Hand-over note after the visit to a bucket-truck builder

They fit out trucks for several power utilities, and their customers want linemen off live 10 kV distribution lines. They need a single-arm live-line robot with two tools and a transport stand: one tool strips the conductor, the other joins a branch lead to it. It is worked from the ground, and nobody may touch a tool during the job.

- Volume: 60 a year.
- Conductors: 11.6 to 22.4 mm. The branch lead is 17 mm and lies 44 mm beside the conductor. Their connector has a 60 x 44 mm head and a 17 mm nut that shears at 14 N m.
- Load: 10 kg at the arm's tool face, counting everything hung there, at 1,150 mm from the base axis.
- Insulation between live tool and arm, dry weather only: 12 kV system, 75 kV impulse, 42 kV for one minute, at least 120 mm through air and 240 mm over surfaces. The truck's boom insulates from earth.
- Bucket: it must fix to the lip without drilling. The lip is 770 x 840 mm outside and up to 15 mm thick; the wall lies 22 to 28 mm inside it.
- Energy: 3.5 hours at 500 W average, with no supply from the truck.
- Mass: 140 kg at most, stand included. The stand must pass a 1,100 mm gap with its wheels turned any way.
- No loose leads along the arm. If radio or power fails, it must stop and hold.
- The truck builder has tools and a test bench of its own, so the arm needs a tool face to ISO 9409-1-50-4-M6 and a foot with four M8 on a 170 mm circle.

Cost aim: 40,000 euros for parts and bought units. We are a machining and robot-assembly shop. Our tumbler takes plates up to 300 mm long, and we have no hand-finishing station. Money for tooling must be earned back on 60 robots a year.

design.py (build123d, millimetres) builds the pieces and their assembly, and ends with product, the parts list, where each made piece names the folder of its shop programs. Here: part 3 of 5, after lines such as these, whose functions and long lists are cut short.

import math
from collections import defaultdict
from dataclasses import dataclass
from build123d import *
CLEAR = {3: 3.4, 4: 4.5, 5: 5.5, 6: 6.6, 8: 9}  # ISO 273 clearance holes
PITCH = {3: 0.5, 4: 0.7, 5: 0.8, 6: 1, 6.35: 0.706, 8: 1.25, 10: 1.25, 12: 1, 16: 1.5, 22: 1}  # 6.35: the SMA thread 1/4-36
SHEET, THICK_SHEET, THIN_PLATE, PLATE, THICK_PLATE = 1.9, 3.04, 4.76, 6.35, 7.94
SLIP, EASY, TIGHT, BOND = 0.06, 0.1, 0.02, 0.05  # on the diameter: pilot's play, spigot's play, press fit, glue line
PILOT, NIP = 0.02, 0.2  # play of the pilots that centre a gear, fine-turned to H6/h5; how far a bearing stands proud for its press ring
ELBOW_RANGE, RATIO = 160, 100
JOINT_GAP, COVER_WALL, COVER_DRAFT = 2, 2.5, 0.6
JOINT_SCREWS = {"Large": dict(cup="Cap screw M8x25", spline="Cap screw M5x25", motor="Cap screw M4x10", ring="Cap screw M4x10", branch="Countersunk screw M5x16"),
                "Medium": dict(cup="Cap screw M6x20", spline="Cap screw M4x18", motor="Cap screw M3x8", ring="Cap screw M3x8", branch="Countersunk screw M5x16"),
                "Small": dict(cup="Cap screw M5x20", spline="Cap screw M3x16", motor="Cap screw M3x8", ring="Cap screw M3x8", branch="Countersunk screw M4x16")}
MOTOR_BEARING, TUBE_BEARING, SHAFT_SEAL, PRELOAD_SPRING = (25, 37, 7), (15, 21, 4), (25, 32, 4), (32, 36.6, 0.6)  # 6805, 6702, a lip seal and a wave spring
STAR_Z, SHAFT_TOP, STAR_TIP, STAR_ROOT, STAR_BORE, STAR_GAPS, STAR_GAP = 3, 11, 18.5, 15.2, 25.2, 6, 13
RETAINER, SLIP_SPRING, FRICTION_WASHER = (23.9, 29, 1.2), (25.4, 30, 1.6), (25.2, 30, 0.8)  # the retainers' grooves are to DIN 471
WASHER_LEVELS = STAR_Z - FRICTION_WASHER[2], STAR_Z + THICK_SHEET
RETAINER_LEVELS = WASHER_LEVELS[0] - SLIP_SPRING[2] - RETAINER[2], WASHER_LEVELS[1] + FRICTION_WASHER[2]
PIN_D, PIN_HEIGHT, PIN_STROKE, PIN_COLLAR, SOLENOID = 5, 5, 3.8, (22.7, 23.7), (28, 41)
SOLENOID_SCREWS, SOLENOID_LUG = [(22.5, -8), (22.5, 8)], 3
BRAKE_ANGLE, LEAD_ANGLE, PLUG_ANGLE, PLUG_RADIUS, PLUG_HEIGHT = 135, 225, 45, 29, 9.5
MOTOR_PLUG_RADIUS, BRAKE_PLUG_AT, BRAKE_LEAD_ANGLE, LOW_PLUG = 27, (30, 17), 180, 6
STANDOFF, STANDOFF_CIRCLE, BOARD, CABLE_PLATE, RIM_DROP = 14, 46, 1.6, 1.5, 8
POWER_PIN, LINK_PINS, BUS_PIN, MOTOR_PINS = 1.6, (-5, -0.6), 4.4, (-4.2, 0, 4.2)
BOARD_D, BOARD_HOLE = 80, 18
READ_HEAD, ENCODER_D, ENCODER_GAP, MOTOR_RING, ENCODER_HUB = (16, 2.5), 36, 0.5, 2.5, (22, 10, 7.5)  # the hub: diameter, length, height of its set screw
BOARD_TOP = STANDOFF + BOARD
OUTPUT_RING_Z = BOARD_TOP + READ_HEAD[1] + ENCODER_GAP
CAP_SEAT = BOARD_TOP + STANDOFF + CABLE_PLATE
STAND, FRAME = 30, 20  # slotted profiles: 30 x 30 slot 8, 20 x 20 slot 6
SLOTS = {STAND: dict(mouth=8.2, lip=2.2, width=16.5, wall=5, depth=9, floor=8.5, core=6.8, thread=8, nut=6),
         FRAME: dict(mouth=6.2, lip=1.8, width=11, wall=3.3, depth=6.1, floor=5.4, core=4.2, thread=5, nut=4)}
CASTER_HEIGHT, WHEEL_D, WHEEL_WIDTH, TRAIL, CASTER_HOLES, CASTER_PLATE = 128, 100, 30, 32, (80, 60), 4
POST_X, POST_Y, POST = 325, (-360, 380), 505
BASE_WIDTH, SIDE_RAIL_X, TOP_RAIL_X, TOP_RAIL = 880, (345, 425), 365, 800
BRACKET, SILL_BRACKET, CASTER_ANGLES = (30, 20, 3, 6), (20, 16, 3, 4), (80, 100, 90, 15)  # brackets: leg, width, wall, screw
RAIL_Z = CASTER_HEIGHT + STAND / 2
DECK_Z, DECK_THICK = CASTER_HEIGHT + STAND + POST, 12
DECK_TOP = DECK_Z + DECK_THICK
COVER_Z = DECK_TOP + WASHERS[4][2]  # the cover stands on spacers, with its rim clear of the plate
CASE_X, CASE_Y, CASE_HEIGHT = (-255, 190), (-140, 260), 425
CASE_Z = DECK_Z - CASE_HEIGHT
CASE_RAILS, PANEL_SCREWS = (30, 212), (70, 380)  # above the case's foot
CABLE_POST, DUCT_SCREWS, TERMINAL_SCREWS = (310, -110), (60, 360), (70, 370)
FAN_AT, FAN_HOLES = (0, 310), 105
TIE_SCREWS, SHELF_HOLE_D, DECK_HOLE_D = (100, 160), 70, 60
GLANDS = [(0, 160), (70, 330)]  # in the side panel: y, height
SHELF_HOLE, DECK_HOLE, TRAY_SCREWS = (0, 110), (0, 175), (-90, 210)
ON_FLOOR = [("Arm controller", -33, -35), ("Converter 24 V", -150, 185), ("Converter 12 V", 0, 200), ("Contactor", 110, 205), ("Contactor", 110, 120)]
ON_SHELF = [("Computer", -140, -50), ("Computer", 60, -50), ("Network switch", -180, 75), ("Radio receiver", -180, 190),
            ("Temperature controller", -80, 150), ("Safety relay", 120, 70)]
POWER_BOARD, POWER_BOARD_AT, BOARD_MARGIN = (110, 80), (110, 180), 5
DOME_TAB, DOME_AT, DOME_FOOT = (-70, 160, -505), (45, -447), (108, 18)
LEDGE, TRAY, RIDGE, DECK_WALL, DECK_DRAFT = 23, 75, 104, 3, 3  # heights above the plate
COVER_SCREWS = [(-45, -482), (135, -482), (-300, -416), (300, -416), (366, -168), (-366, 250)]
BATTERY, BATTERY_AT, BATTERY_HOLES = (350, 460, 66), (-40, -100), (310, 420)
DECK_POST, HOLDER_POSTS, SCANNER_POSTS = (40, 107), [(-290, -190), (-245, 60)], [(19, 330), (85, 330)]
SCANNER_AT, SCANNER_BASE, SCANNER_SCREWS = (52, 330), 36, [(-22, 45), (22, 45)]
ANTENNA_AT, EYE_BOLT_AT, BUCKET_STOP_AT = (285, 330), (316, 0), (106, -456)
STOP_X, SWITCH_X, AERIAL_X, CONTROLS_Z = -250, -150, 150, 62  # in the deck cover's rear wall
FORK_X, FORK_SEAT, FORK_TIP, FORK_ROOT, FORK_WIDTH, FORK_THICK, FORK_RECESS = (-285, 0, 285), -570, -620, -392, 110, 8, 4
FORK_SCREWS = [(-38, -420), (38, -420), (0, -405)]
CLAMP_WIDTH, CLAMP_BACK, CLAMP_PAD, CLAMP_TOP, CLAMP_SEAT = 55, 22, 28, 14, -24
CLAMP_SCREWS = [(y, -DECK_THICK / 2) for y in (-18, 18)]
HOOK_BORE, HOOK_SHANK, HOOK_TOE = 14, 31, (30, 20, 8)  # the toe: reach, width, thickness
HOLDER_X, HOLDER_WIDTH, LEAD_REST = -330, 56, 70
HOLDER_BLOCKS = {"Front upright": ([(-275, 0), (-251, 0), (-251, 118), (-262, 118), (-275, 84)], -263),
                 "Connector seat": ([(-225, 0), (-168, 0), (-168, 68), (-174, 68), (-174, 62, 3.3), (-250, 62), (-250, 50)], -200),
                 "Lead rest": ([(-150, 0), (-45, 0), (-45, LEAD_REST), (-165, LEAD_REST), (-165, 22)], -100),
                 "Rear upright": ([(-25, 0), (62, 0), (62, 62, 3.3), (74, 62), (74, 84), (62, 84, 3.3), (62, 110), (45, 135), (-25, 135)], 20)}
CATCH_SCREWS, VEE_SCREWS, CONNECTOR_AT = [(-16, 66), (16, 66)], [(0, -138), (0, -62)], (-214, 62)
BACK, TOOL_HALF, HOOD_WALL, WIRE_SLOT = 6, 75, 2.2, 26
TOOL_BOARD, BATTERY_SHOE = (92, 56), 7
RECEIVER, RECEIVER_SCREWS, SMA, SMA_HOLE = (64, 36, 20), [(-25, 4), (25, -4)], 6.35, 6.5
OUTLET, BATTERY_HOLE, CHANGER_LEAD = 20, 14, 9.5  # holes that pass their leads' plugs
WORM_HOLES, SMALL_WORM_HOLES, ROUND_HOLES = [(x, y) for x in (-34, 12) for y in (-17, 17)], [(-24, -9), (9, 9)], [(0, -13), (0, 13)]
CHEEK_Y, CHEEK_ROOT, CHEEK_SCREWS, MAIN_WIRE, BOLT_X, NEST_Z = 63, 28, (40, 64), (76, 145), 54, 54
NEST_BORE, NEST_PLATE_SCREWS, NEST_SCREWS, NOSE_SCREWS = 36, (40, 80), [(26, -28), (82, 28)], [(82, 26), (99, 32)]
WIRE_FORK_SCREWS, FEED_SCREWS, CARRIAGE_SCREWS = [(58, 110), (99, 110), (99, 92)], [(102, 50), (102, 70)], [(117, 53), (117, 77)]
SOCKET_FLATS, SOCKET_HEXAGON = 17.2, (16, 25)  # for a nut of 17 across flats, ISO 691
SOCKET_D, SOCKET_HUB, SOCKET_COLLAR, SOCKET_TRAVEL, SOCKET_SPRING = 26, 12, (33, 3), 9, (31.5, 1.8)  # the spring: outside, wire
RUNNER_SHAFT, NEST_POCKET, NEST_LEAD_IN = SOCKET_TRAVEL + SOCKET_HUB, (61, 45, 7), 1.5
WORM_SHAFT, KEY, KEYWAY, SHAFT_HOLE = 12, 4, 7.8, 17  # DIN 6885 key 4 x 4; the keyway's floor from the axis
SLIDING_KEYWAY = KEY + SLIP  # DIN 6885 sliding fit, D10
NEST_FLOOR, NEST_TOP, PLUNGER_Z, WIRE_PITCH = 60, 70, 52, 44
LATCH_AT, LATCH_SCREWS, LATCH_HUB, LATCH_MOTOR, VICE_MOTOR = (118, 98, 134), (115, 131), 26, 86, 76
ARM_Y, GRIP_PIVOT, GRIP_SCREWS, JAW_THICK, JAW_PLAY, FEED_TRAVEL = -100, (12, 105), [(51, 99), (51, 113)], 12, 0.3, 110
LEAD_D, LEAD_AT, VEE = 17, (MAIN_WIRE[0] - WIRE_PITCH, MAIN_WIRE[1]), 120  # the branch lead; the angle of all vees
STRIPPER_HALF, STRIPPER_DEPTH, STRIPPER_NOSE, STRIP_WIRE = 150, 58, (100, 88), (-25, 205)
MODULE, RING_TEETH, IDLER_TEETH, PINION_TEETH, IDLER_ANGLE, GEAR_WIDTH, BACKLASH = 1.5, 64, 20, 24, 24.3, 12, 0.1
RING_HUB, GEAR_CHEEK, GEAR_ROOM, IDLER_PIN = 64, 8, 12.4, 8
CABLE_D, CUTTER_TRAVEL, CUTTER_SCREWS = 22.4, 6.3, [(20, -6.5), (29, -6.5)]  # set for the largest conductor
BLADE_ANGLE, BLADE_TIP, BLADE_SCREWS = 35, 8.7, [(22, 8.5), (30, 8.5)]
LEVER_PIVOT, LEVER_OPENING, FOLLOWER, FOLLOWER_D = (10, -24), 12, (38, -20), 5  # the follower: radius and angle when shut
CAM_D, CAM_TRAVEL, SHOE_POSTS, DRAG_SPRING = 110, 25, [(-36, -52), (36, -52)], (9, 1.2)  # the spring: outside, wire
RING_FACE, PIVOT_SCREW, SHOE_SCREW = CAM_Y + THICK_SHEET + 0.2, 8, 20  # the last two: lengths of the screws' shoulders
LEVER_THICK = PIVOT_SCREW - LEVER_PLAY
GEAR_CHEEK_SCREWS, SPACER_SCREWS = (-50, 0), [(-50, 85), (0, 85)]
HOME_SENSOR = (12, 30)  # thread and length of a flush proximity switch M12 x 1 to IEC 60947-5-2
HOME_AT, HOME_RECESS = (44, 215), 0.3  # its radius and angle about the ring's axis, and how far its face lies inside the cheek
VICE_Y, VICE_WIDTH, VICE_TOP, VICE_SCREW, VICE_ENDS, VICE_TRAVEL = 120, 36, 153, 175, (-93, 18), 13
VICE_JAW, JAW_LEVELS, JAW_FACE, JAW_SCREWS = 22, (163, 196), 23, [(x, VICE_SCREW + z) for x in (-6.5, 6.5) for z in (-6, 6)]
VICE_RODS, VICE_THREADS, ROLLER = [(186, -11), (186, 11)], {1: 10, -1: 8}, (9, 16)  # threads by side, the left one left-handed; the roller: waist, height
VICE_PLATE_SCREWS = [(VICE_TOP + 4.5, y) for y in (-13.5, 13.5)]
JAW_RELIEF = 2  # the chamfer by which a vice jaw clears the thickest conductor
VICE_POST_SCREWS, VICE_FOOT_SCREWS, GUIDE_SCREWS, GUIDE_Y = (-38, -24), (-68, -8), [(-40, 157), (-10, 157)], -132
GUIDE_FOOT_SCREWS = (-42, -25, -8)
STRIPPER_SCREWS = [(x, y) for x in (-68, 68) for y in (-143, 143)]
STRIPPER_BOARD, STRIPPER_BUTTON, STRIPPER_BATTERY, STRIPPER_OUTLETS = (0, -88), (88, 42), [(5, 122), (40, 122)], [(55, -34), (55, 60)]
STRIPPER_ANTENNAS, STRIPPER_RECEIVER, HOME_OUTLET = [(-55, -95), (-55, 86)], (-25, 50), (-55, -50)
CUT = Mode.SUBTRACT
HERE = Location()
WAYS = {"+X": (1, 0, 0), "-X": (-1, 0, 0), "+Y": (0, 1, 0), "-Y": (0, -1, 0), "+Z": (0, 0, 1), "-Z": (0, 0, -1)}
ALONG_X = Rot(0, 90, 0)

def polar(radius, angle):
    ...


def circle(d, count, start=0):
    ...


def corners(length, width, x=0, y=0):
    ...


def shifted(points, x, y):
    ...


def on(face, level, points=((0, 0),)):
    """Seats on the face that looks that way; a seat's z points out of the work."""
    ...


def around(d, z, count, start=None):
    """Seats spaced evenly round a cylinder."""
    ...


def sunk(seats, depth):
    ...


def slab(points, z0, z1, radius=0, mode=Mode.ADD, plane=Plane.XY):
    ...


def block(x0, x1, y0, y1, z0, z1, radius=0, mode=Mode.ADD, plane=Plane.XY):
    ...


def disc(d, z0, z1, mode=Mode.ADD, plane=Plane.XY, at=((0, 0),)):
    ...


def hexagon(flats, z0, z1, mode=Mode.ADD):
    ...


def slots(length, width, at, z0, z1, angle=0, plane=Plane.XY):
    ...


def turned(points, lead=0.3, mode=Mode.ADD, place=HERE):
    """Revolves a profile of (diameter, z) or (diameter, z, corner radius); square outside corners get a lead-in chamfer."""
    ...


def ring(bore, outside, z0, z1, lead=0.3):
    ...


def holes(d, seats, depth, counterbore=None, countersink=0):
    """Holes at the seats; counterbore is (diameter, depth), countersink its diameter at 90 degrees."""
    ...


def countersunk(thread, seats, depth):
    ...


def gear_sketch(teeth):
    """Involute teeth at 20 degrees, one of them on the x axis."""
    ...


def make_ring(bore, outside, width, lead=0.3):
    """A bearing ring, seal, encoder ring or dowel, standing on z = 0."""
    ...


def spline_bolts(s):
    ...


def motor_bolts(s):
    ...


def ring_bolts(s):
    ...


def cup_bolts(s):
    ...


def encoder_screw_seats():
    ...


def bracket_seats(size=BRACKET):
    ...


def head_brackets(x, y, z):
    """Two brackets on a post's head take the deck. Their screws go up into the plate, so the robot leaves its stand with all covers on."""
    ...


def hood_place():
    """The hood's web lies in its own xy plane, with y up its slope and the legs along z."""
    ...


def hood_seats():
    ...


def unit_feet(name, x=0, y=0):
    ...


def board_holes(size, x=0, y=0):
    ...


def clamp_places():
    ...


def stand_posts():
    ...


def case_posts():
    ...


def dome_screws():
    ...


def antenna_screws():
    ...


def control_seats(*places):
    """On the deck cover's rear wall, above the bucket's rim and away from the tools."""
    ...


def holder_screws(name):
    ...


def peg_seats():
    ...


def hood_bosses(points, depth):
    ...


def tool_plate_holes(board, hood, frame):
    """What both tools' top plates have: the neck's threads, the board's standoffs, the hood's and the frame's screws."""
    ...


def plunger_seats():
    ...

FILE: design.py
def make_clamp_nest(lead_in):
    """The pocket takes the connector's head and its torque; two plungers catch in the waist of its nut."""
    screws, (length, width, radius) = shifted(NEST_SCREWS, -BOLT_X, 0), NEST_POCKET
    with BuildPart() as part:
        block(-36, 36, -35, 35, 0, NEST_TOP, 5)
        block(-length / 2, length / 2, -width / 2, width / 2, NEST_FLOOR, NEST_TOP, radius, CUT)
        holes(NEST_BORE, on("+Z", NEST_FLOOR), NEST_FLOOR)
        if lead_in:
            chamfer([edge for face in part.faces().filter_by(Plane.XY).sort_by(Axis.Z)[1:] for edge in face.inner_wires()[0].edges()], lead_in)
        holes(CLEAR[4], on("+Z", NEST_TOP, screws), 50, counterbore=(8, 47))
        holes(CLEAR[4], on("-Z", 0, screws), 21)
        holes(8, plunger_seats(), 18)
    return part.part


def make_spring_plunger():
    with BuildPart() as part:
        ring(0, 8, -16, 0)
        hexagon(4, -3, 0, CUT)
        with Locations((0, 0, -15.2)):
            Sphere(2.25)
    return part.part


def make_nut_socket():
    """It slides on its key: a nut that meets it askew pushes it back, and the spring sends it home as soon as it turns."""
    (floor, top), (collar, thick), bore = SOCKET_HEXAGON, SOCKET_COLLAR, WORM_SHAFT + 0.03
    with BuildPart() as part:
        turned([(bore, 0), (SOCKET_D, 0), (SOCKET_D, top - thick), (collar, top - thick), (collar, top), (SOCKET_FLATS + 4, top), (SOCKET_FLATS, top - 2),
                (SOCKET_FLATS, SOCKET_HUB), (bore, SOCKET_HUB)], 0.5)
        hexagon(SOCKET_FLATS, floor, top, CUT)
        block(0, KEYWAY, -SLIDING_KEYWAY / 2, SLIDING_KEYWAY / 2, 0, floor, mode=CUT)
    return part.part


def make_coil_spring(outside, wire, length):
    return make_ring(outside - 2 * wire, outside, length, 0)


def make_socket_spring():
    return make_coil_spring(*SOCKET_SPRING, SOCKET_TRAVEL + SOCKET_HEXAGON[1] - SOCKET_COLLAR[1] - THICK_PLATE)


def make_latch_bracket():
    x, y, _ = LATCH_AT
    root = CHEEK_Y + THICK_PLATE
    with BuildPart() as part:
        slab([(x - 10, root), (x + 20, root), (x + 20, y + 21, 12), (x - 19, y + 21, 12), (x - 19, root + 16), (x - 10, root + 7)], 0, THICK_PLATE)
        holes(10, on("+Z", THICK_PLATE, [(x, y)]), THICK_PLATE)
        countersunk(3, on("+Z", THICK_PLATE, shifted(ROUND_HOLES, x, y)), THICK_PLATE)
        holes(4, on("-Y", root, [(u, THICK_PLATE / 2) for u in LATCH_SCREWS]), 12)
    return part.part


def make_wire_latch():
    with BuildPart() as part:
        block(-10, 10, -9, 9, 0, LATCH_HUB, 4)
        slab([(-10, -9, 4), (10, -9, 4), (10, 9), (4, 62, 3), (-4, 62, 3), (-10, 9)], LATCH_HUB - 8, LATCH_HUB)
        holes(8.03, on("+Z", LATCH_HUB), LATCH_HUB)
        holes(4, on("+X", 10, [(0, 7)]), 8)
    return part.part


def make_feed_slide():
    """Its rail runs on past the cheek; the ends of the slot in it stop the carriage's nut."""
    with BuildPart() as part:
        block(92, 112.4, 40, 90, -CHEEK_Y, CHEEK_Y, 2)
        slab([(112.2, 60), (118, 57), (118, 73), (112.2, 70)], -CHEEK_Y, -ARM_Y - 1)
        block(114, 118, 62, 68, 3 - CHEEK_Y, 11 - CHEEK_Y + FEED_TRAVEL, mode=CUT)
        holes(4, on("+Z", CHEEK_Y, FEED_SCREWS) + on("-Z", -CHEEK_Y, FEED_SCREWS), 10)
    return part.part


def make_feed_carriage():
    with BuildPart() as part:
        block(112.6, 123, 45, 85, -CHEEK_Y, -ARM_Y, 1)
        slab([(112.2, 59.95), (118.05, 56.9), (118.05, 73.1), (112.2, 70.05)], -CHEEK_Y, -ARM_Y, mode=CUT)
        block(114.5, 119, 62.5, 67.5, 3 - CHEEK_Y, 11 - CHEEK_Y)
        holes(4, on("+Z", -ARM_Y, CARRIAGE_SCREWS), 10)
    return part.part


def grip_motor_screws():
    return [(GRIP_PIVOT[0] + y, GRIP_PIVOT[1] + x) for x, y in SMALL_WORM_HOLES]


def make_lead_arm():
    with BuildPart() as part:
        slab([(125, 44), (125, 86), (62, 122), (-6, 122), (-6, 72), (60, 60)], 0, THICK_PLATE, 4)
        holes(CLEAR[4], on("-Z", 0, CARRIAGE_SCREWS), THICK_PLATE)
        holes(9, on("-Z", 0, [GRIP_PIVOT]), THICK_PLATE)
        holes(4, on("-Z", 0, GRIP_SCREWS), THICK_PLATE)
        countersunk(3, on("-Z", 0, grip_motor_screws()), THICK_PLATE)
    return part.part


def vee(d, half):
    """Root and lips of a vee that reaches that far to each side, from the axis of the cable that it centres."""
    root = d / 2 / math.sin(math.radians(VEE / 2))
    return root, root - half / math.tan(math.radians(VEE / 2))


def make_fixed_jaw():
    """Its vee holds the lead in line with the connector's slot."""
    (x, z), (root, lips) = LEAD_AT, vee(LEAD_D, 10)
    with BuildPart() as part:
        slab([(43, 92), (59, 92), (57, 200), (68, 228), (50, 248), (43, 205), (43, z + 30), (x + lips, z + 10), (x + root, z), (x + lips, z - 10), (43, z - 20)], 0, JAW_THICK, 3)
        holes(CLEAR[4], on("+Z", JAW_THICK, GRIP_SCREWS), JAW_THICK)
    return part.part


def make_moving_jaw():
    thick = JAW_THICK - 2 * JAW_PLAY
    with BuildPart() as part:
        slab([(9, -10), (9, 100), (-14, 139), (-34, 121), (-5, 93), (-11, 9), (-11, -10)], 0, thick, 3)
        holes(6.03, on("+Z", thick), thick)
        holes(4, on("-X", -11, [(0, thick / 2)]), 10)
    return part.part


def make_jaw_keeper():
    """Bears the shaft's end and takes side loads on the moving jaw; the lead lies on its edge, level with the vee"""
    with BuildPart() as part:
        block(0, 59, 92, LEAD_AT[1] - LEAD_D / 2 - 0.5, 0, THIN_PLATE, 4)
        holes(6.03, on("-Z", 0, [GRIP_PIVOT]), THIN_PLATE)
        countersunk(4, on("-Z", 0, GRIP_SCREWS), THIN_PLATE)
    return part.part


# ================================================================ stripper
def gear_centres():
    """Of the two idlers and the pinion. The idlers stand further apart than the ring's slot is wide, so one always drives it."""
    across, up = polar(MODULE * (RING_TEETH + IDLER_TEETH) / 2, 90 - IDLER_ANGLE)
    further = math.sqrt((MODULE * (IDLER_TEETH + PINION_TEETH) / 2) ** 2 - across**2)
    return shifted([(-across, -up), (across, -up), (0, -up - further)], *STRIP_WIRE)


def ring_motor_screws():
    return shifted([(-x, y) for x, y in WORM_HOLES], *gear_centres()[2])


def home_sensor_centre():
    """The sensor faces the ring gear's side and sees its slot pass, so that the ring can be stopped with the slot open to the conductor."""
    return shifted([polar(*HOME_AT)], *STRIP_WIRE)[0]


def stripper_frame_screws():
    cheeks = [(x, side * (GEAR_ROOM + GEAR_CHEEK) / 2) for x in GEAR_CHEEK_SCREWS for side in (-1, 1)]
    return cheeks + [(x, VICE_Y) for x in VICE_POST_SCREWS] + [(x, GUIDE_Y - THICK_PLATE / 2) for x in GUIDE_FOOT_SCREWS]

def make_stripper_plate():
    with BuildPart() as part:
        block(-TOOL_HALF, TOOL_HALF, -STRIPPER_HALF, STRIPPER_HALF, BACK - PLATE, BACK, 4)
        tool_plate_holes(STRIPPER_BOARD, STRIPPER_SCREWS, stripper_frame_screws())
    return part.part


def make_stripper_hood():
    w, x, y, (nose, depth) = HOOD_WALL, TOOL_HALF, STRIPPER_HALF, STRIPPER_NOSE
    with BuildPart() as part:
        block(-x, x, -y, y, BACK, STRIPPER_DEPTH, 4)
        block(-x, x, nose, y, BACK, depth, 4)
        block(w - x, x - w, w - y, y - w, BACK, STRIPPER_DEPTH - w, 1, CUT)
        block(w - x, x - w, nose + w, y - w, BACK, depth - w, 1, CUT)
        hood_bosses(STRIPPER_SCREWS, 14)
        for opening in ((-61, 11, -15, 15), (-46, -17, VICE_Y - 7, VICE_Y + 7), (-51, 1, GUIDE_Y - 9, GUIDE_Y + 1)):
            block(*opening, BACK, depth, mode=CUT)
        holes(12.3, on("+X", x, [STRIPPER_BUTTON]), w)
        holes(OUTLET, on("+Z", STRIPPER_DEPTH, [*STRIPPER_OUTLETS, HOME_OUTLET]), w)
        holes(BATTERY_HOLE, on("+Z", depth, [(22, 122)]), w)
        holes(SMA_HOLE, on("+Z", STRIPPER_DEPTH, STRIPPER_ANTENNAS), w)
        holes(CLEAR[4], on("+Z", depth, STRIPPER_BATTERY) + on("+Z", STRIPPER_DEPTH, shifted([(a, -b) for a, b in RECEIVER_SCREWS], *STRIPPER_RECEIVER)), w)
    return part.part


def make_stripper_battery(shoe):
    top = STRIPPER_NOSE[1]
    with BuildPart() as part:
        if shoe:
            block(-15, 57, 100, 144, top, top + BATTERY_SHOE)
            holes(4, on("-Z", top, STRIPPER_BATTERY), BATTERY_SHOE - 0.5)
        else:
            slab([(100, top + BATTERY_SHOE), (144, top + BATTERY_SHOE), (144, top + 50, 20), (100, top + 50, 20)], -15, 57, plane=Plane.YZ)
    return part.part


def make_gear_cheek(motor):
    """z = 0 is the face toward the vice. The one that carries the motor has two guide horns."""
    x, z = STRIP_WIRE
    foot = [(36, 56), (60, 82, 3), (53, 89, 3)] if motor else [(30, 58)]
    side = [(35, BACK - z, 0), (35, -112), (44, -102), (44, -52), (50, -20), (50, 30), *foot, (WIRE_SLOT / 2, 45), (WIRE_SLOT / 2, 0, 0)]
    *idlers, pinion = gear_centres()
    through = lambda d, points: holes(d, on("+Z", GEAR_CHEEK, points), GEAR_CHEEK)
    with BuildPart() as part:
        slab([(x + a, z + b, *r) for a, b, *r in side] + [(x - a, z + b, *r) for a, b, *r in side[::-1]], 0, GEAR_CHEEK, 7)
        through(RING_HUB, [STRIP_WIRE])
        through(IDLER_PIN - TIGHT if motor else IDLER_PIN + 0.03, idlers)
        through(SHAFT_HOLE if motor else 28, [pinion])
        if motor:
            through(4, SPACER_SCREWS)
            through(HOME_SENSOR[0], [home_sensor_centre()])
            countersunk(4, on("-Z", 0, ring_motor_screws()), GEAR_CHEEK)
        else:
            holes(CLEAR[4], on("-Z", 0, SPACER_SCREWS), GEAR_CHEEK, counterbore=(8, 3))
            through(5, shifted(SHOE_POSTS, x, z))
        holes(4, on("-Y", BACK, [(u, GEAR_CHEEK / 2) for u in GEAR_CHEEK_SCREWS]), 13)
    return part.part


def make_cheek_spacer():
    with BuildPart() as part:
        ring(CLEAR[4], 12, 0, GEAR_ROOM)
    return part.part


def make_ring_gear():
    face, (x, y) = GEAR_ROOM / 2 + GEAR_CHEEK + 0.5, LEVER_PIVOT
    with BuildPart() as part:
        extrude(gear_sketch(RING_TEETH), GEAR_WIDTH / 2, both=True)
        ring(0, RING_HUB - 0.1, -RING_FACE, face, 0.5)
        slots(60 + WIRE_SLOT, WIRE_SLOT, [(0, 30)], -RING_FACE, face, 90)
        holes(5, on("-Z", -RING_FACE, [(x, y), (-x, y)]), 11)
    return part.part


def make_idler():
    with BuildPart() as part:
        extrude(gear_sketch(IDLER_TEETH), GEAR_WIDTH / 2, both=True)
        holes(IDLER_PIN + 0.03, on("+Z", GEAR_WIDTH / 2), GEAR_WIDTH)
    return part.part


def make_pinion():
    with BuildPart() as part:
        extrude(gear_sketch(PINION_TEETH), GEAR_WIDTH / 2, both=True)
        ring(0, 22, -15, 0)
        holes(WORM_SHAFT + 0.03, on("+Z", GEAR_WIDTH / 2), 21)
        block(0, KEYWAY, -KEY / 2, KEY / 2, -15, GEAR_WIDTH, mode=CUT)
        holes(4, around(22, -10.5, 1, 180), 6)
    return part.part


def lever_place(side):
    """An open lever on the ring, from where it lies when shut."""
    pivot = Pos(side * LEVER_PIVOT[0], LEVER_PIVOT[1])
    return pivot * Rot(0, 0, -side * LEVER_OPENING) * pivot.inverse()


def cam_slot(side):
    """Where a follower lies in the cam plate, open and shut."""
    x, y = polar(*FOLLOWER)
    return [(turn * Pos(side * x, y)).position for turn in (lever_place(side), Rot(0, 0, CAM_TRAVEL))]


def make_cam_plate():
    """The shoes hold it back as the ring starts: its slots draw both levers shut to dead centre and then take it along. Turning back opens them."""
    with BuildPart() as part:
        ring(RING_HUB + 0.2, CAM_D, 0, THICK_SHEET, 0)
        block(-WIRE_SLOT / 2 - 2, WIRE_SLOT / 2 + 2, 0, CAM_D, 0, THICK_SHEET, mode=CUT)
        for side in (-1, 1):
            a, b = cam_slot(side)
            slots((b - a).length + FOLLOWER_D + 0.1, FOLLOWER_D + 0.2, [tuple((a + b) / 2)[:2]], 0, THICK_SHEET, math.degrees(math.atan2(b.Y - a.Y, b.X - a.X)))
    return part.part


def make_drag_shoe():
    """Two of them pinch the cam plate's rim, and span its mouth."""
    (x, y), edge = SHOE_POSTS[1], CAM_D / 2 - 6
    with BuildPart() as part:
        block(-x - 7, x + 7, y - 9, y + 16, 0, THICK_SHEET, 4)
        disc(2 * edge, 0, THICK_SHEET, CUT)
        holes(6.3, on("+Z", THICK_SHEET, SHOE_POSTS), THICK_SHEET)
    return part.part


def make_drag_spring():
    return make_coil_spring(*DRAG_SPRING, SHOE_SCREW - 3 * THICK_SHEET)


def make_shoulder_screw(length):
    """Its shoulder of 6 stands on z = 0."""
    with BuildPart() as part:
        turned([(0, -7.5), (5, -7.5), (5, 0), (5.98, 0, 0), (5.98, length), (10, length, 0), (10, length + 4.5), (0, length + 4.5)])
        hexagon(3, length + 2, length + 4.5, CUT)
    return part.part


def make_cutter_lever():
    with BuildPart() as part:
        slab([(3, -31), (17, -31), (41, -18), (41, -8), (34, 8), (14, 8), (14, -11), (3, -17)], 0, LEVER_THICK, 3)
        for d, points in ((6.03, [LEVER_PIVOT]), (FOLLOWER_D - TIGHT, [polar(*FOLLOWER)]), (4, CUTTER_SCREWS)):
            holes(d, on("+Z", LEVER_THICK, points), LEVER_THICK)
    return part.part


def make_blade():
    """A pointed knife on a jaw. It slices in as the levers shut, and peels a spiral as the arm feeds along the conductor, which it pushes
    toward the closed end of the ring's slot. Its own slot sets the depth of cut."""
    (near, y), (far, _) = BLADE_SCREWS
    bevel = [(0, 0), (THICK_SHEET / math.tan(math.radians(BLADE_ANGLE)), THICK_SHEET), (0, THICK_SHEET)]
    with BuildPart() as part:
        slab([(BLADE_TIP, 0), (far + 7, 0), (far + 7, 14, 2), (BLADE_TIP, 14)], 0, THICK_SHEET)
        slab(bevel, 0, far + 8, mode=CUT, plane=Plane.YZ)
        slab(shifted(bevel, BLADE_TIP, 0), -15, 1, mode=CUT, plane=Plane.XZ)
        slots(far - near + CLEAR[3] + 3, CLEAR[3], [((near + far) / 2, y)], 0, THICK_SHEET)
    return part.part


def make_ring_jaw():
    """The two vees shut round the conductor and centre it; the slot sets them to diameters of 11.6 to 22.4."""
    ((near, y), (far, _)), (root, lips) = CUTTER_SCREWS, vee(CABLE_D + 0.2, 9)
    with BuildPart() as part:
        slab([(lips, -13), (42, -13), (42, 13), (lips, 13), (lips, 9), (root, 0), (lips, -9)], 0, THIN_PLATE, 1)
        slots(far - near + CUTTER_TRAVEL + 4.8, 4.8, [((near + far + CUTTER_TRAVEL) / 2, y)], 0, THIN_PLATE)
        holes(3, on("+Z", THIN_PLATE, BLADE_SCREWS), THIN_PLATE)
    return part.part


def make_vice_post():
    foot = VICE_TOP - 10
    with BuildPart() as part:
        slab([(-45, BACK), (-18, BACK), (-18, foot, 3.3), (-2, foot), (-2, VICE_TOP), (-76, VICE_TOP), (-76, foot), (-45, foot, 8)], -6, 6)
        holes(4, on("-Y", BACK, [(x, 0) for x in VICE_POST_SCREWS]), 13)
        holes(CLEAR[4], on("+Y", VICE_TOP, [(x, 0) for x in VICE_FOOT_SCREWS]), 10)
    return part.part


def make_vice_frame():
    (left, right), x, half, (floor, top) = VICE_ENDS, STRIP_WIRE[0], VICE_WIDTH / 2, JAW_LEVELS
    near, far, screws = right - THICK_PLATE, x - VICE_JAW - VICE_TRAVEL, shifted(ROUND_HOLES, VICE_SCREW, 0)
    with BuildPart() as part:
        slab([(left, VICE_TOP), (near, VICE_TOP), (near, floor - 1), (far, floor - 1), (far, top), (left, top)], -half, half)
        holes(4, on("+X", near, VICE_PLATE_SCREWS), 13)
        holes(8 - TIGHT, on("+X", far, VICE_RODS), far - left)
        holes(6.1, on("-X", left, [(VICE_SCREW, 0)] + screws), far - left)  # the screw's tail, and the key's way to the motor's screws
        holes(4, on("-Y", VICE_TOP, [(u, 0) for u in VICE_FOOT_SCREWS]), 9)
        holes(3, on("+Z", half, GUIDE_SCREWS), 9)
    return part.part


def make_vice_end_plate():
    """It carries the motor. Both jaws are spun onto the twin screw first, and slide onto the rods together with it."""
    with BuildPart() as part:
        block(VICE_TOP, JAW_LEVELS[1], -VICE_WIDTH / 2, VICE_WIDTH / 2, 0, THICK_PLATE)
        for d, points in ((11, [(VICE_SCREW, 0)]), (CLEAR[3], shifted(ROUND_HOLES, VICE_SCREW, 0)), (8.03, VICE_RODS), (CLEAR[4], VICE_PLATE_SCREWS)):
            holes(d, on("+Z", THICK_PLATE, points), THICK_PLATE)
    return part.part


def jaw_thread_seats():
    return on("+X", VICE_JAW / 2, [(VICE_SCREW, 0)])


def make_vice_jaw(side):
    """Both jaws ride on two rods and close alike, so the vice centres every conductor on the ring's axis."""
    with BuildPart() as part:
        block(-VICE_JAW / 2, VICE_JAW / 2, *JAW_LEVELS, -JAW_FACE, VICE_WIDTH / 2 - 0.5)
        chamfer(part.edges().filter_by(Axis.Z).sort_by_distance((-side * VICE_JAW / 2, JAW_LEVELS[1], 0))[0], JAW_RELIEF)
        holes(VICE_THREADS[side], jaw_thread_seats(), VICE_JAW)
        holes(8.03, on("+X", VICE_JAW / 2, VICE_RODS), VICE_JAW)
        holes(6.1, on("+X", VICE_JAW / 2, shifted(ROUND_HOLES, VICE_SCREW, 0)), VICE_JAW)
        holes(6, on("+Y", JAW_LEVELS[1]), 12)
        holes(3, on("-Z", -JAW_FACE, JAW_SCREWS), 6)
    return part.part


def make_jaw_cover():
    with BuildPart() as part:
        block(0.5 - VICE_JAW / 2, VICE_JAW / 2 - 0.5, *JAW_LEVELS, 0, SHEET, 2)
        holes(CLEAR[3], on("+Z", SHEET, JAW_SCREWS), SHEET)
    return part.part


def make_roller_stud():
    top = ROLLER[1] + 1.05
    with BuildPart() as part:
        turned([(0, -9), (6, -9), (6, 0), (10, 0), (10, 0.95), (6.5, 0.95), (6.5, top), (10, top), (10, top + 2), (0, top + 2)], 0)
        hexagon(3, top - 1, top + 2, CUT)
    return part.part


def make_vee_roller():
    """The rollers hold the conductor on the axis and let the tool run along it."""
    waist, height = ROLLER
    rim = waist + height / math.tan(math.radians(VEE / 2))
    with BuildPart() as part:
        turned([(6.55, -height / 2), (rim, -height / 2), (waist, 0), (rim, height / 2), (6.55, height / 2)], 0)
    return part.part


def make_vice_knob():
    with BuildPart() as part:
        turned([(6.03, 0), (16, 0), (16, 12), (22, 12), (22, 30), (6.03, 30)], 1)
        holes(4, around(16, 6, 1, 0), 7)
    return part.part


def make_guide_leg():
    with BuildPart() as part:
        slab([(-50, BACK), (0, BACK), (0, 168, 4), (-50, 168, 4)], 0, THICK_PLATE)
        holes(3, on("+Z", THICK_PLATE, GUIDE_SCREWS), THICK_PLATE)
        holes(4, on("-Y", BACK, [(x, THICK_PLATE / 2) for x in GUIDE_FOOT_SCREWS]), 13)
    return part.part


def make_guide_vee():
    x, z = STRIP_WIRE
    side = [(23, -54), (23, 8), (60, 82), (52, 86), (WIRE_SLOT / 2, 10), (WIRE_SLOT / 2, 0, 0)]
    with BuildPart() as part:
        slab([(x + a, z + b, *r) for a, b, *r in side] + [(x - a, z + b, *r) for a, b, *r in side[::-1]], 0, PLATE, 3)
        holes(WIRE_SLOT, on("+Z", PLATE, [STRIP_WIRE]), PLATE)
        holes(CLEAR[3], on("+Z", PLATE, GUIDE_SCREWS), PLATE)
    return part.part


# ================================================================ where everything goes, and in which order
PLACES, BODIES = defaultdict(list), defaultdict(list)
JOINS, JOINTS, STOPS, LOOPS, COUPLES, SPRINGS, DRIVES, CABLES, ORDER = [], [], [], [], [], [], [], [], []


def point(place, *offset):
    return [round(v, 3) for v in (place * Pos(*(offset or (0, 0, 0)))).position]


def direction(place, way="+Z"):
    return [round(v, 6) for v in (place * Pos(*WAYS[way])).position - place.position]


def join(how, copy, *others):
    JOINS.extend([copy, other, how] for other in others)


def joint(name, kind, parent, body, place, way="+Z", span=None):
    JOINTS.append({"name": name, "type": kind, "on": parent, "moves": body, "at": point(place), "axis": direction(place, way), **({"range": list(span)} if span else {})})


def drive(name, fixed, moving, rated, peak, speed, brake=False):
    DRIVES.append({"joint": name, "by": [fixed, moving], "rated": rated, "peak": peak, "speed": speed, "brake": brake})


def stop(name, at, *pair):
    STOPS.append({"joint": name, "at": at, "between": list(pair)})


def cable(d, colour, way):
    """A cable through the corners of its way, each rounded to more than three diameters."""
    legs = [(b - a).normalized() for (_, a), (_, b) in zip(way, way[1:])]
    through = [(*way[0], legs[0])]
    for (body, corner), into, out in zip(way[1:], legs, legs[1:]):
        reach = 3.15 * d * math.tan(math.radians(into.get_angle(out)) / 2)
        through += [(body, corner - into * reach, into), (body, corner + out * reach, out)] if reach > d / 2 else [(body, corner, (into + out).normalized())]
    through.append((*way[-1], legs[-1]))
    CABLES.append({"d": d, "finish": f"{colour} rubber", "through": [[body, [round(v, 2) for v in p], [round(v, 4) for v in u]] for body, p, u in through]})


def upright(y):
    """Stands a flat piece up in the xz plane, its thickness running from y toward -y."""
    return Pos(0, y, 0) * Plane.XZ.location


class Bench:
    """A group that is built aside. It notes each copy's place and body, and the step that puts it in."""

    def __init__(self, name, body="platform", frame=HERE):
        self.name, self.body, self.frame, self.steps = name, body, frame, []

    def aside(self, name, body=None):
        return Bench(f"{self.name} {name}", body or self.body, self.frame)

    def within(self, body, frame):
        """The same group, worked on in another body's frame."""
        bench = Bench(self.name, body, frame)
        bench.steps = self.steps
        return bench

    def copy(self, piece, place=HERE, body=None):
        PLACES[piece].append(self.frame * place)
        name = f"{piece}-{len(PLACES[piece])}"
        BODIES[body or self.body].append(name)
        return name

    def step(self, copies, way="+Z", travel=60, place=HERE):
        self.steps.append({"put": copies, "from": direction(self.frame * place, way), "travel": travel} if self.steps else {"put": copies})
        return copies

    def put(self, piece, place=HERE, way="+Z", travel=60, body=None):
        return self.step([self.copy(piece, place, body)], way, travel)[0]

    def fit(self, piece, seats, travel=None, body=None):
        """Screws and the like, each from the way that its seat looks."""
        sides = defaultdict(list)
        for seat in seats:
            sides[tuple(round(v, 3) for v in direction(seat))].append(seat)
        travel = travel or int(piece.rpartition("x")[2]) + 2
        return [name for same in sides.values() for name in self.step([self.copy(piece, seat, body) for seat in same], "+Z", travel, same[0])]

    def lay(self, piece, places, how, body=None):
        """What has no way in: it is poured, or wound into its groove."""
        self.steps.append({"put": [self.copy(piece, place, body) for place in places], "in_place": how})
        return self.steps[-1]["put"]

    def take(self, group, way="+Z", travel=100, place=HERE):
        ORDER.append({"group": group.name, "steps": group.steps})
        self.step([f"@{group.name}"], way, travel, place)

    def onward(self, *move):
        """Adds a further move to the way out of the last step."""
        last = self.steps[-1]
        reach, way = last.pop("travel"), last.pop("from")
        last["path"] = [[round(reach * v, 4) for v in way], [round(v, 4) for v in (self.frame * Pos(*move)).position - self.frame.position]]

    def way(self, *points, body=None):
        return [(body or self.body, (self.frame * Pos(*p)).position) for p in points]


def rail(piece, place, size, seats):
    """A profile with its slot nuts slid in from the end."""
    bench = Bench(f"{piece.lower()} {len(PLACES[piece]) + 1}")
    bench.put(piece, place)
    along = [Plane(seat.position, x_dir=direction(place), z_dir=direction(seat)).location for seat in seats]
    bench.step([bench.copy(f"Slot nut M{SLOTS[size]['nut']}", seat) for seat in along], "+Z", BASE_WIDTH, place)
    return bench


def along_y(x, y, z):
    return Plane((x, y, z), x_dir=(1, 0, 0), z_dir=(0, 1, 0)).location


def along_x(x, y, z, way=1):
    return Plane((x, y, z), x_dir=(0, way, 0), z_dir=(way, 0, 0)).location


def build_stand():
    """For storage and transport with the arm drawn in. At work the deck is clamped on the bucket of an insulated boom truck."""
    stand, top = Bench("stand"), CASTER_HEIGHT + STAND
    rails = [side * x for side in (-1, 1) for x in SIDE_RAIL_X]
    ends = ((POST_Y[0], 1, "-Y"), (POST_Y[1], -1, "+Y"))
    bracket = lambda x, y: Pos(x, y, top) * Rot(0, 0, 180 * (x > 0)) * Pos(STAND / 2, 0, 0)
    for y, inward, face in ends:
        nuts = on("-Z", CASTER_HEIGHT, [(x, y) for x in rails]) + on("+Z", top, [(-TOP_RAIL_X, y), (TOP_RAIL_X, y)])
        nuts += [bracket(x, y) * bracket_seats()[0] for x in (-POST_X, POST_X)]
        stand.take(rail("Cross rail", along_x(-inward * BASE_WIDTH / 2, y, RAIL_Z, inward), STAND, nuts), "+Y")
        for x in rails if inward > 0 else ():
            nuts = on("-Z", CASTER_HEIGHT, [(x, POST_Y[0] + CASTER_HOLES[1]), (x, POST_Y[1] - CASTER_HOLES[1])])
            stand.take(rail("Side rail", along_y(x, y + STAND / 2, RAIL_Z), STAND, nuts), "+Y")
        stand.fit("Cap screw M8x35", sunk(on(face, y - inward * STAND / 2, [(x, RAIL_Z) for x in rails]), SLOTS[STAND]["depth"]))
        caps = on("-X", -BASE_WIDTH / 2, [(y, RAIL_Z)]) + on("+X", BASE_WIDTH / 2, [(y, RAIL_Z)])
        join("press", f"Cross rail-{len(PLACES['Cross rail'])}", *stand.fit("Rail cap", caps, 20))
    for y in POST_Y:
        for x in (-POST_X, POST_X):
            seats, heads = [bracket(x, y) * seat for seat in bracket_seats()], head_brackets(x, y, DECK_Z)
            seats += [place * bracket_seats()[1] for place in heads]
            stand.take(rail("Stand post", Pos(x, y, top), STAND, seats[1:]))
            stand.fit("Cap screw M8x35", sunk(on("-Z", CASTER_HEIGHT, [(x, y)]), SLOTS[STAND]["depth"]))
            for place in (bracket(x, y), *heads):
                stand.put("Corner bracket", place)
            stand.fit("Button screw M6x10", sunk(seats, -BRACKET[2]))
    for x in (-TOP_RAIL_X, TOP_RAIL_X):
        beam = stand.put("Top rail", along_y(x, POST_Y[0] - STAND / 2, top + STAND / 2))
        stand.fit("Cap screw M6x25", on("+Z", top + STAND - 12, [(x, y) for y in POST_Y]))
        caps = on("-Y", POST_Y[0] - STAND / 2, [(x, top + STAND / 2)]) + on("+Y", POST_Y[0] - STAND / 2 + TOP_RAIL, [(x, top + STAND / 2)])
        join("press", beam, *stand.fit("Rail cap", caps, 20))
    swivels = [(side * sum(SIDE_RAIL_X) / 2, y + inward * CASTER_HOLES[1] / 2) for y, inward, _ in ends for side in (-1, 1)]
    for k, ((x, y), angle) in enumerate(zip(swivels, CASTER_ANGLES), 1):
        plate = Pos(x, y, CASTER_HEIGHT)
        fork = plate * Rot(0, 0, angle)
        wheel = fork * Pos(TRAIL, 0, WHEEL_D / 2 - CASTER_HEIGHT) * Rot(90, 0, 0)
        stand.step([stand.copy("Caster plate", plate), stand.copy("Caster fork", fork, f"caster {k}"), stand.copy("Caster wheel", wheel, f"wheel {k}")], "-Z")
        stand.fit("Button screw M6x12", on("-Z", CASTER_HEIGHT - CASTER_PLATE, corners(*CASTER_HOLES, x, y)), 12.5)
        joint(f"swivel {k}", "hinge", "platform", f"caster {k}", fork)  # the caster's brake locks both hinges
        joint(f"wheel {k}", "hinge", f"caster {k}", f"wheel {k}", wheel)
    return stand


def tray_top(level):
    return CASE_Z + CASE_RAILS[level] + FRAME / 2 + THICK_SHEET


def build_case():
    case, half, depth = Bench("case"), FRAME / 2, SLOTS[FRAME]["depth"]
    (left, right), (front, rear) = CASE_X, CASE_Y
    heights = [CASE_Z + z for z in PANEL_SCREWS]
    for y, inward, inner, outer, panel in ((front, 1, "+Y", "-Y", "Front panel"), (rear, -1, "-Y", "+Y", "Rear panel")):
        wall = Bench(panel.lower() + " frame")
        sill = along_x(left + half, y, CASE_Z + half)
        knees = {x: Pos(x, y, CASE_Z + FRAME) * Rot(0, 0, 180 * (x == right)) * Pos(half, 0, 0) for x in CASE_X if inward > 0}
        lying, standing = bracket_seats(SILL_BRACKET)
        if knees:
            wall.take(rail("Case cross rail", sill, FRAME, on("-Z", CASE_Z, [(x, y) for x in TIE_SCREWS]) + [knee * lying for knee in knees.values()]))
        else:
            wall.put("Case cross rail", sill)
        for x, side, face in ((left, -1, "-X"), (right, 1, "+X")):
            nuts = on(inner, y + inward * half, [(x, z) for z in heights])
            nuts += on("+X", x + half, [(y, z) for z in heights]) if side > 0 else on(outer, y - inward * half, [(x, z) for z in heights])
            nuts += [knees[x] * standing] if knees else []
            post = "Left case post" if side * inward < 0 else "Right case post"
            wall.take(rail(post, Pos(x, y, CASE_Z) * Rot(0, 0, 90 - 90 * inward), FRAME, nuts), face)
            wall.fit("Cap screw M5x25", sunk(on(face, x + side * half, [(y, CASE_Z + half)]), depth))
        for knee in knees.values():
            wall.put("Sill bracket", knee, outer)
            wall.fit("Button screw M4x8", sunk([knee * lying, knee * standing], -SILL_BRACKET[2]))
        wall.put(panel, Pos(0, 0, CASE_Z) * upright(y + inward * half + SHEET * (inward > 0)), inner)
        wall.fit("Button screw M4x6", on(inner, y + inward * (half + SHEET), [(x, z) for x in CASE_X for z in heights]))
        case.take(wall, "+Y")
        for x, z in [(x, CASE_Z + z) for x in CASE_X for z in CASE_RAILS] if inward > 0 else ():
            case.take(rail("Case side rail", along_y(x, y + half, z), FRAME, on("+Z", z + half, [(x, v) for v in TRAY_SCREWS])), "+Y")
        case.fit("Cap screw M5x25", sunk(on(outer, y - inward * half, [(x, CASE_Z + z) for x in CASE_X for z in CASE_RAILS]), depth))
    for level, (piece, units) in enumerate((("Case floor", ON_FLOOR), ("Case shelf", ON_SHELF))):
        tray, top = Bench(piece.lower()), tray_top(level)
        tray.put(piece, Pos(0, 0, top - THICK_SHEET))
        for name, x, y in units:
            tray.put(name, Pos(x, y, top))
            tray.fit("Cap screw M4x10", on("-Z", top - THICK_SHEET, unit_feet(name, x, y)))
        if level:
            tray.put("Shelf grommet", Pos(*SHELF_HOLE, top))
            mount_board(tray, "Power board", POWER_BOARD, POWER_BOARD_AT, top)
        case.take(tray, "+Z", 5)
        case.onward(480, 0, 0)
        for x, out in zip(CASE_X, (-40, 40)):
            case.fit("Button screw M4x8", on("+Z", top, [(x, y) for y in TRAY_SCREWS]))
            case.onward(out, 0, 0)
    side, glands = Bench("side panel"), on("+X", right + half + SHEET, shifted(GLANDS, 0, CASE_Z))
    side.put("Side panel", along_x(right + half, 0, CASE_Z))
    side.fit("Cable gland", glands, 15)
    side.fit("Panel nut M16", [seat * Rot(180, 0, 0) for seat in sunk(glands, SHEET)], 15)
    case.take(side, "+X", 60)
    case.fit("Button screw M4x6", on("+X", right + half + SHEET, [(y, z) for y in CASE_Y for z in heights]))
    hood = Bench("hood")
    hood.put("Fan hood", hood_place())
    hood.put("Fan", hood_place() * Pos(*FAN_AT, SHEET), "+X", 100)
    for piece, face, level in (("Button screw M4x30", "-Z", 0), ("Nut M4", "+Z", SHEET + 25)):
        hood.fit(piece, [hood_place() * seat for seat in on(face, level, corners(FAN_HOLES, FAN_HOLES, *FAN_AT))], 32)
    case.take(hood, "-X")
    case.fit("Button screw M4x6", hood_seats())
    return case


def mount_board(bench, piece, size, at, level):
    bench.fit("Standoff M3x14", on("+Z", level, board_holes(size, *at)))
    bench.put(piece, Pos(*at, level + STANDOFF))
    bench.fit("Cap screw M3x6", on("+Z", level + BOARD_TOP, board_holes(size, *at)))


def build_cable_post():
    (x, y), half = CABLE_POST, FRAME / 2
    foot = Pos(x, y, CASE_Z)
    duct, strip = on("-X", x - half, [(y, CASE_Z + z) for z in DUCT_SCREWS]), on("+Y", y + half, [(x, CASE_Z + z) for z in TERMINAL_SCREWS])
    post = rail("Case cross rail", foot, FRAME, duct + strip)
    post.put("Wire duct", foot * Pos(-half, 0, 0), "-X")
    post.fit("Button screw M4x6", sunk(duct, -2), 40)
    post.put("Terminal strip", foot * Pos(0, half, 0), "+Y")
    post.fit("Button screw M4x6", sunk(strip, -2))
    return post


def build_platform(robot):
    level = Pos(0, 0, DECK_TOP)
    deck = Bench("deck", frame=level)
    below = lambda points, further=0: on("-Z", -DECK_THICK - further, points)
    robot.take(build_stand())
    deck.put("Deck plate")
    deck.put("Deck grommet", Pos(*DECK_HOLE))
    deck.put("Battery", Pos(*BATTERY_AT))
    deck.fit("Cap screw M6x20", below(corners(*BATTERY_HOLES, *BATTERY_AT)))
    deck.fit("Deck post", on("+Z", 0, HOLDER_POSTS + SCANNER_POSTS), 30)
    deck.fit("Cap screw M8x30", below(HOLDER_POSTS + SCANNER_POSTS))
    for x in FORK_X:
        deck.put("Rack fork", Pos(x, FORK_SEAT, -DECK_THICK), "-Z")
        deck.fit("Countersunk screw M6x20", below(shifted(FORK_SCREWS, x, 0), FORK_THICK))
    deck.put("Bucket stop", Pos(*BUCKET_STOP_AT, -DECK_THICK), "-Z")
    deck.fit("Cap screw M6x30", below(shifted(circle(20, 2), *BUCKET_STOP_AT), 20))
    deck.fit("Eye bolt", below([EYE_BOLT_AT]), 20)
    for k, place in enumerate(clamp_places(), 1):
        clamp = Bench(f"bucket clamp {k}", frame=level * place)
        axis = Pos(CLAMP_BACK / 2, 0, CLAMP_SEAT)
        body = clamp.put("Bucket clamp")
        screw, = clamp.fit("Cap screw M8x35", on("+Z", CLAMP_TOP, [(CLAMP_BACK / 2, 0)]), body=f"clamp screw {k}")
        join("clamp", clamp.put("Screw retainer", axis * Pos(0, 0, HOOK_SHANK + 0.4), "-Z", body=f"clamp screw {k}"), screw)
        hook = clamp.put("Clamp hook", axis, "-Z", body=f"clamp hook {k}")
        deck.take(clamp, "+X", 60, place)
        deck.fit("Cap screw M6x30", [place * seat for seat in on("+X", CLAMP_BACK - 7, CLAMP_SCREWS)], 40)
        joint(f"clamp screw {k}", "hinge", "platform", f"clamp screw {k}", clamp.frame * axis)
        joint(f"clamp hook {k}", "screw", f"clamp screw {k}", f"clamp hook {k}", clamp.frame * axis, "-Z", (0, 360 * HOOK_SHANK / PITCH[8]))
        JOINTS[-1].update(pitch=PITCH[8], comes_out=True)
        stop(f"clamp hook {k}", 0, hook, body)
    deck.take(build_case(), "-Z")
    deck.take(build_cable_post(), "-Z")
    deck.fit("Countersunk screw M5x20", on("+Z", 0, case_posts() + [CABLE_POST]))
    foot = CASE_Z - DECK_TOP
    deck.put("Post tie", Pos(0, 0, foot), "-Z")
    deck.fit("Button screw M4x8", on("-Z", foot - THICK_SHEET, [(x, CASE_Y[0]) for x in TIE_SCREWS]))
    deck.fit("Button screw M5x12", on("-Z", foot - THICK_SHEET, [CABLE_POST]))
    robot.take(deck, "+Z", 490)
    for place in [place for post in stand_posts() for place in head_brackets(*post, DECK_Z)]:
        robot.fit("Button screw M6x12", sunk([place * bracket_seats()[0]], -BRACKET[2]), 40)
    robot.fit("Washer M4", on("+Z", DECK_TOP, COVER_SCREWS), 20)
    robot.fit("Standoff M4x20", on("+Z", COVER_Z, COVER_SCREWS))

    cover = Bench("deck cover", frame=Pos(0, 0, COVER_Z))
    cover.put("Deck cover")
    cover.put("Dome foot", Pos(*DOME_AT, LEDGE))
    cover.step([cover.copy(piece, Pos(*DOME_AT, LEDGE + DOME_FOOT[1])) for piece in ("Dome camera", "Dome bezel")])
    cover.fit("Cap screw M4x30", on("-Z", LEDGE - DECK_WALL, shifted(dome_screws(), *DOME_AT)))
    cover.put("Satellite antenna", Pos(*ANTENNA_AT, RIDGE))
    cover.fit("Button screw M4x10", on("-Z", RIDGE - DECK_WALL, shifted(antenna_screws(), *ANTENNA_AT)))
    fit_through_wall(cover, "Stop button", "Panel nut M22", control_seats(STOP_X), DECK_WALL, 35)
    fit_through_wall(cover, "Stub antenna", "Antenna nut", control_seats(AERIAL_X), DECK_WALL)
    switch = control_seats(SWITCH_X)
    cover.step([cover.copy("Main switch", switch[0])], "-Z", 30, switch[0])
    cover.onward(0, 0, -RIDGE)
    cover.fit("Panel nut M22", switch, 30)
    robot.take(cover, "+Z", 130)
    robot.fit("Button screw M4x10", on("+Z", COVER_Z + LEDGE, COVER_SCREWS))

    posts = DECK_TOP + DECK_POST[1]
    scanner = Pos(*SCANNER_AT, posts + SCANNER_BASE)
    robot.put("Scanner bracket", scanner)
    robot.fit("Cap screw M8x30", on("+Z", posts + 10, SCANNER_POSTS), 60)
    robot.put("Laser scanner", scanner, "+X")
    robot.fit("Cap screw M4x20", [scanner * seat for seat in on("-X", -62, SCANNER_SCREWS)], 45)

    holder = Bench("clamp holder", frame=Pos(HOLDER_X, 0, posts + THICK_PLATE))
    holder.put("Holder plate")
    for name in HOLDER_BLOCKS:
        holder.put(name, travel=140)
        holder.fit("Button screw M5x20", on("-Z", -THICK_PLATE, holder_screws(name)))
    face = HOLDER_BLOCKS["Front upright"][0][0][0]
    holder.put("Catch block", Pos(0, face, 0), "-Y")
    holder.fit("Cap screw M4x20", on("-Y", face - 10, CATCH_SCREWS))
    holder.put("Lead vee", Pos(0, 0, LEAD_REST))
    holder.fit("Cap screw M4x20", on("+Z", LEAD_REST + 10, VEE_SCREWS), 40)
    holder.fit("Standoff M4x20", peg_seats())
    robot.take(holder)
    for screw, post in zip(("Countersunk screw M8x25", "Cap screw M8x25"), HOLDER_POSTS):
        robot.fit(screw, on("+Z", posts + THICK_PLATE, [post]))
    connector = holder.frame * Pos(0, *CONNECTOR_AT) * Rot(0, 0, 90)
    robot.step([robot.copy("Connector body", connector), robot.copy("Connector nut", connector)])
    join("rests", "Connector body-1", "Connector seat-1")

def build_joint(name, s, frame, output, housing_body, output_body, span, speed, driven=1):
    """One joint module. output is the frame of what its flange goes into; driven is -1 where the housing is the part that moves."""
    size, rotor_body, pin_body = s.name, f"{name} rotor", f"{name} brake pin"
    module = Bench(name, housing_body, frame)
    star_body, rear = f"{name} brake star", Pos(0, 0, s.rear)

    def bearing(bench, piece, z, inner, outer, way):
        return bench.step([bench.copy(f"{piece} inner ring", Pos(0, 0, z), inner), bench.copy(f"{piece} outer ring", Pos(0, 0, z), outer)], way, 80)

    shaft = module.aside("shaft", rotor_body)
    spindle = shaft.put(f"{size} motor shaft")
    rotor = shaft.put(f"{size} rotor", way="-Z", travel=80)
    join("glue", rotor, spindle)

    motor, front = module.aside("motor"), module.aside("bearing plate")
    can = motor.put(f"{size} motor housing")
    plate = front.put(f"{size} bearing plate")
    join("press", front.put("Shaft seal", Pos(0, 0, s.mesh), "-Z"), plate)
    motor.put("Bearing wave spring", Pos(0, 0, s.rear_bearing + MOTOR_BEARING[2]), "-Z", 80)
    for bench, z, way in ((motor, s.rear_bearing, "-Z"), (front, s.front_bearing, "+Z")):
        inner, outer = bearing(bench, "Motor bearing", z, rotor_body, housing_body, way)
        join("press", inner, spindle)
    stator = motor.put(f"{size} stator", way="-Z")
    join("glue", stator, can)
    join("glue", plate, outer, can)  # retaining compound: the front bearing locates the shaft
    motor.take(shaft, "-Z")
    motor.take(front, "-Z")

    out = Bench(f"{name} output", output_body, output)
    flange = out.put(f"{size} output flange")
    inner, outer = bearing(out, f"{size} roller", s.seat, output_body, housing_body, "+Z")
    out.put(f"{size} inner press ring")
    cup = out.put(f"{size} flexspline")
    out.fit(JOINT_SCREWS[size]["cup"], on("+Z", s.cup_floor + s.boss[2], cup_bolts(s)), 70)
    tube = out.put(f"{size} central tube", travel=80)
    join("press", flange, inner, tube)

    housing = module.put(f"{size} joint housing")
    join("press", housing, outer)
    module.take(motor, "+Z", 140)
    module.fit(JOINT_SCREWS[size]["motor"], on("+Z", s.shelf + s.can[2], motor_bolts(s)), 100)
    wave = module.put(f"{size} wave generator", way="-Z", travel=80, body=rotor_body)
    join("press", wave, spindle)
    module.put(f"{size} circular spline", way="-Z", travel=80)
    module.fit(JOINT_SCREWS[size]["spline"], on("-Z", s.mesh - s.spline[1], spline_bolts(s)), 80)
    module.take(out, "-Z", 160)
    clamp = module.put(f"{size} outer press ring", way="-Z")
    module.fit(JOINT_SCREWS[size]["ring"], on("-Z", s.press_ring[1] + 0.2 - s.front, ring_bolts(s)), 30)

    brake = rear * Rot(0, 0, BRAKE_ANGLE)
    module.lay("Retaining ring", [rear * Pos(0, 0, RETAINER_LEVELS[0])], "opened", rotor_body)
    module.put(f"{size} clutch wave spring", rear * Pos(0, 0, WASHER_LEVELS[0] - SLIP_SPRING[2]), body=rotor_body)
    lining = module.put("Friction washer", rear * Pos(0, 0, WASHER_LEVELS[0]), body=rotor_body)
    star = module.put("Brake star", brake * Pos(0, 0, STAR_Z), body=star_body)
    module.put("Friction washer", rear * Pos(0, 0, WASHER_LEVELS[1]), body=rotor_body)
    module.lay("Retaining ring", [rear * Pos(0, 0, RETAINER_LEVELS[1])], "opened", rotor_body)
    inner, outer = bearing(module, "Tube bearing", s.rear + SHAFT_TOP - TUBE_BEARING[2], output_body, rotor_body, "+Z")
    join("press", inner, tube)
    join("glue", spindle, outer, module.put("Motor encoder ring", rear * Pos(0, 0, SHAFT_TOP - MOTOR_RING), body=rotor_body))
    latch, line = module.aside("brake"), brake * Pos(0, 0, PIN_HEIGHT) * ALONG_X
    coil = latch.put("Brake solenoid", brake)
    spring, = latch.step([latch.copy("Brake spring", line * Pos(0, 0, PIN_COLLAR[1]))], "-Z", 30, line)
    pin, = latch.step([latch.copy("Brake pin", line, pin_body)], "-Z", 30, line)
    module.take(latch)
    module.fit("Cap screw M3x8", [brake * seat for seat in on("+Z", SOLENOID_LUG, SOLENOID_SCREWS)], 50)

    pillars = circle(STANDOFF_CIRCLE, 4)
    module.fit("Standoff M3x14", on("+Z", s.rear, pillars), 50)
    card, above, under = module.aside("board"), rear * Pos(0, 0, BOARD_TOP), rear * Pos(0, 0, STANDOFF)
    board = card.put("Drive board", under)
    sockets = [(piece, above, side * PLUG_ANGLE, (PLUG_RADIUS, y)) for piece, y in (("Link plug", sum(LINK_PINS) / 2), ("Bus plug", BUS_PIN)) for side in (1, -1)]
    for piece, face, angle, at in (("Encoder head", under, -PLUG_ANGLE, (READ_HEAD[0], 0)), ("Encoder head", above, LEAD_ANGLE, (READ_HEAD[0], 0)),
                                   ("Motor plug", above, LEAD_ANGLE, (MOTOR_PLUG_RADIUS, 0)), ("Brake plug", above, BRAKE_ANGLE, BRAKE_PLUG_AT), *sockets):
        join("solder", board, *card.fit(piece, [face * Rot(0, 0, angle) * Pos(*at) * Rot(180 * (face is under), 0, 0)], 20))
    module.take(card)
    encoder = rear * Pos(0, 0, OUTPUT_RING_Z)
    module.put("Output encoder ring", encoder, body=output_body)
    module.fit("Set screw M3x4", [encoder * seat for seat in sunk(encoder_screw_seats(), PILOT)], body=output_body)
    module.fit("Standoff M3x14", on("+Z", s.rear + BOARD_TOP, pillars), 40)
    module.put("Cable plate", above * Pos(0, 0, STANDOFF))
    module.fit("Cap screw M3x6", on("+Z", s.rear + CAP_SEAT, pillars[1::2]), 20)
    join("glue", module.put(f"{size} cap gasket", Pos(0, 0, s.rim)), housing)
    gap = Pos(0, 0, -s.front - JOINT_GAP)
    join("glue", module.put(f"{size} gap seal", gap, "-Z"), clamp)  # self-adhesive foam
    module.put(f"{size} glide ring", gap, "-Z")

    joint(name, "hinge", *(housing_body, output_body)[::driven], frame, span=span)
    joint(rotor_body, "hinge", housing_body, rotor_body, frame)
    COUPLES.append({"follows": rotor_body, "drive": name, "ratio": -driven * RATIO, "between": [wave, cup], "unit": True})
    drive(name, stator, rotor, *s.torque, speed, brake=True)
    joint(f"{name} clutch", "hinge", rotor_body, star_body, frame * rear)  # it slips at 3.1, 1.4 or 0.6 N m: over the joint's rated torque, under its gear's peak
    JOINTS[-1].update(holds_by=[lining, star])
    joint(f"{name} brake", "slide", housing_body, pin_body, frame * line, "-Z", (0, PIN_STROKE))
    stop(f"{name} brake", 0, pin, coil)
    stop(f"{name} brake", PIN_STROKE, pin, star)
    drive(f"{name} brake", coil, pin, 4, 6, 200)
    SPRINGS.append({"copy": spring, "from": [housing_body, point(frame * line, 0, 0, SOLENOID[0])], "to": [pin_body, point(frame * line, 0, 0, PIN_COLLAR[1])]})

    (d, slot), plugs = s.leads, BOARD_TOP + LOW_PLUG
    leads, rise, arch = Bench(name, housing_body, frame * rear * Rot(0, 0, LEAD_ANGLE)), MOTOR_PLUG_RADIUS + MOTOR_PINS[-1] + 6.4 * d, plugs + 3.2 * d
    for x, y in zip(MOTOR_PINS, (-d - 0.1, d + 0.1, 0)):
        at = MOTOR_PLUG_RADIUS + x
        cable(d, "orange", leads.way((slot, y, s.stator[1] - s.rear), (slot, y, 3), (rise, y, 11), (rise, y, arch), (at, 0, arch), (at, 0, plugs)))
    notch = polar(BOARD_D / 2 - 1.5, BRAKE_LEAD_ANGLE - BRAKE_ANGLE)
    cable(1.2, "red", Bench(name, housing_body, frame * brake).way((BRAKE_PLUG_AT[0], 6, PIN_HEIGHT), (*notch, PIN_HEIGHT), (*notch, plugs + 4), (*BRAKE_PLUG_AT, plugs + 4),
                                                                   (*BRAKE_PLUG_AT, plugs)))
    module.size, module.housing = s, housing
    return module
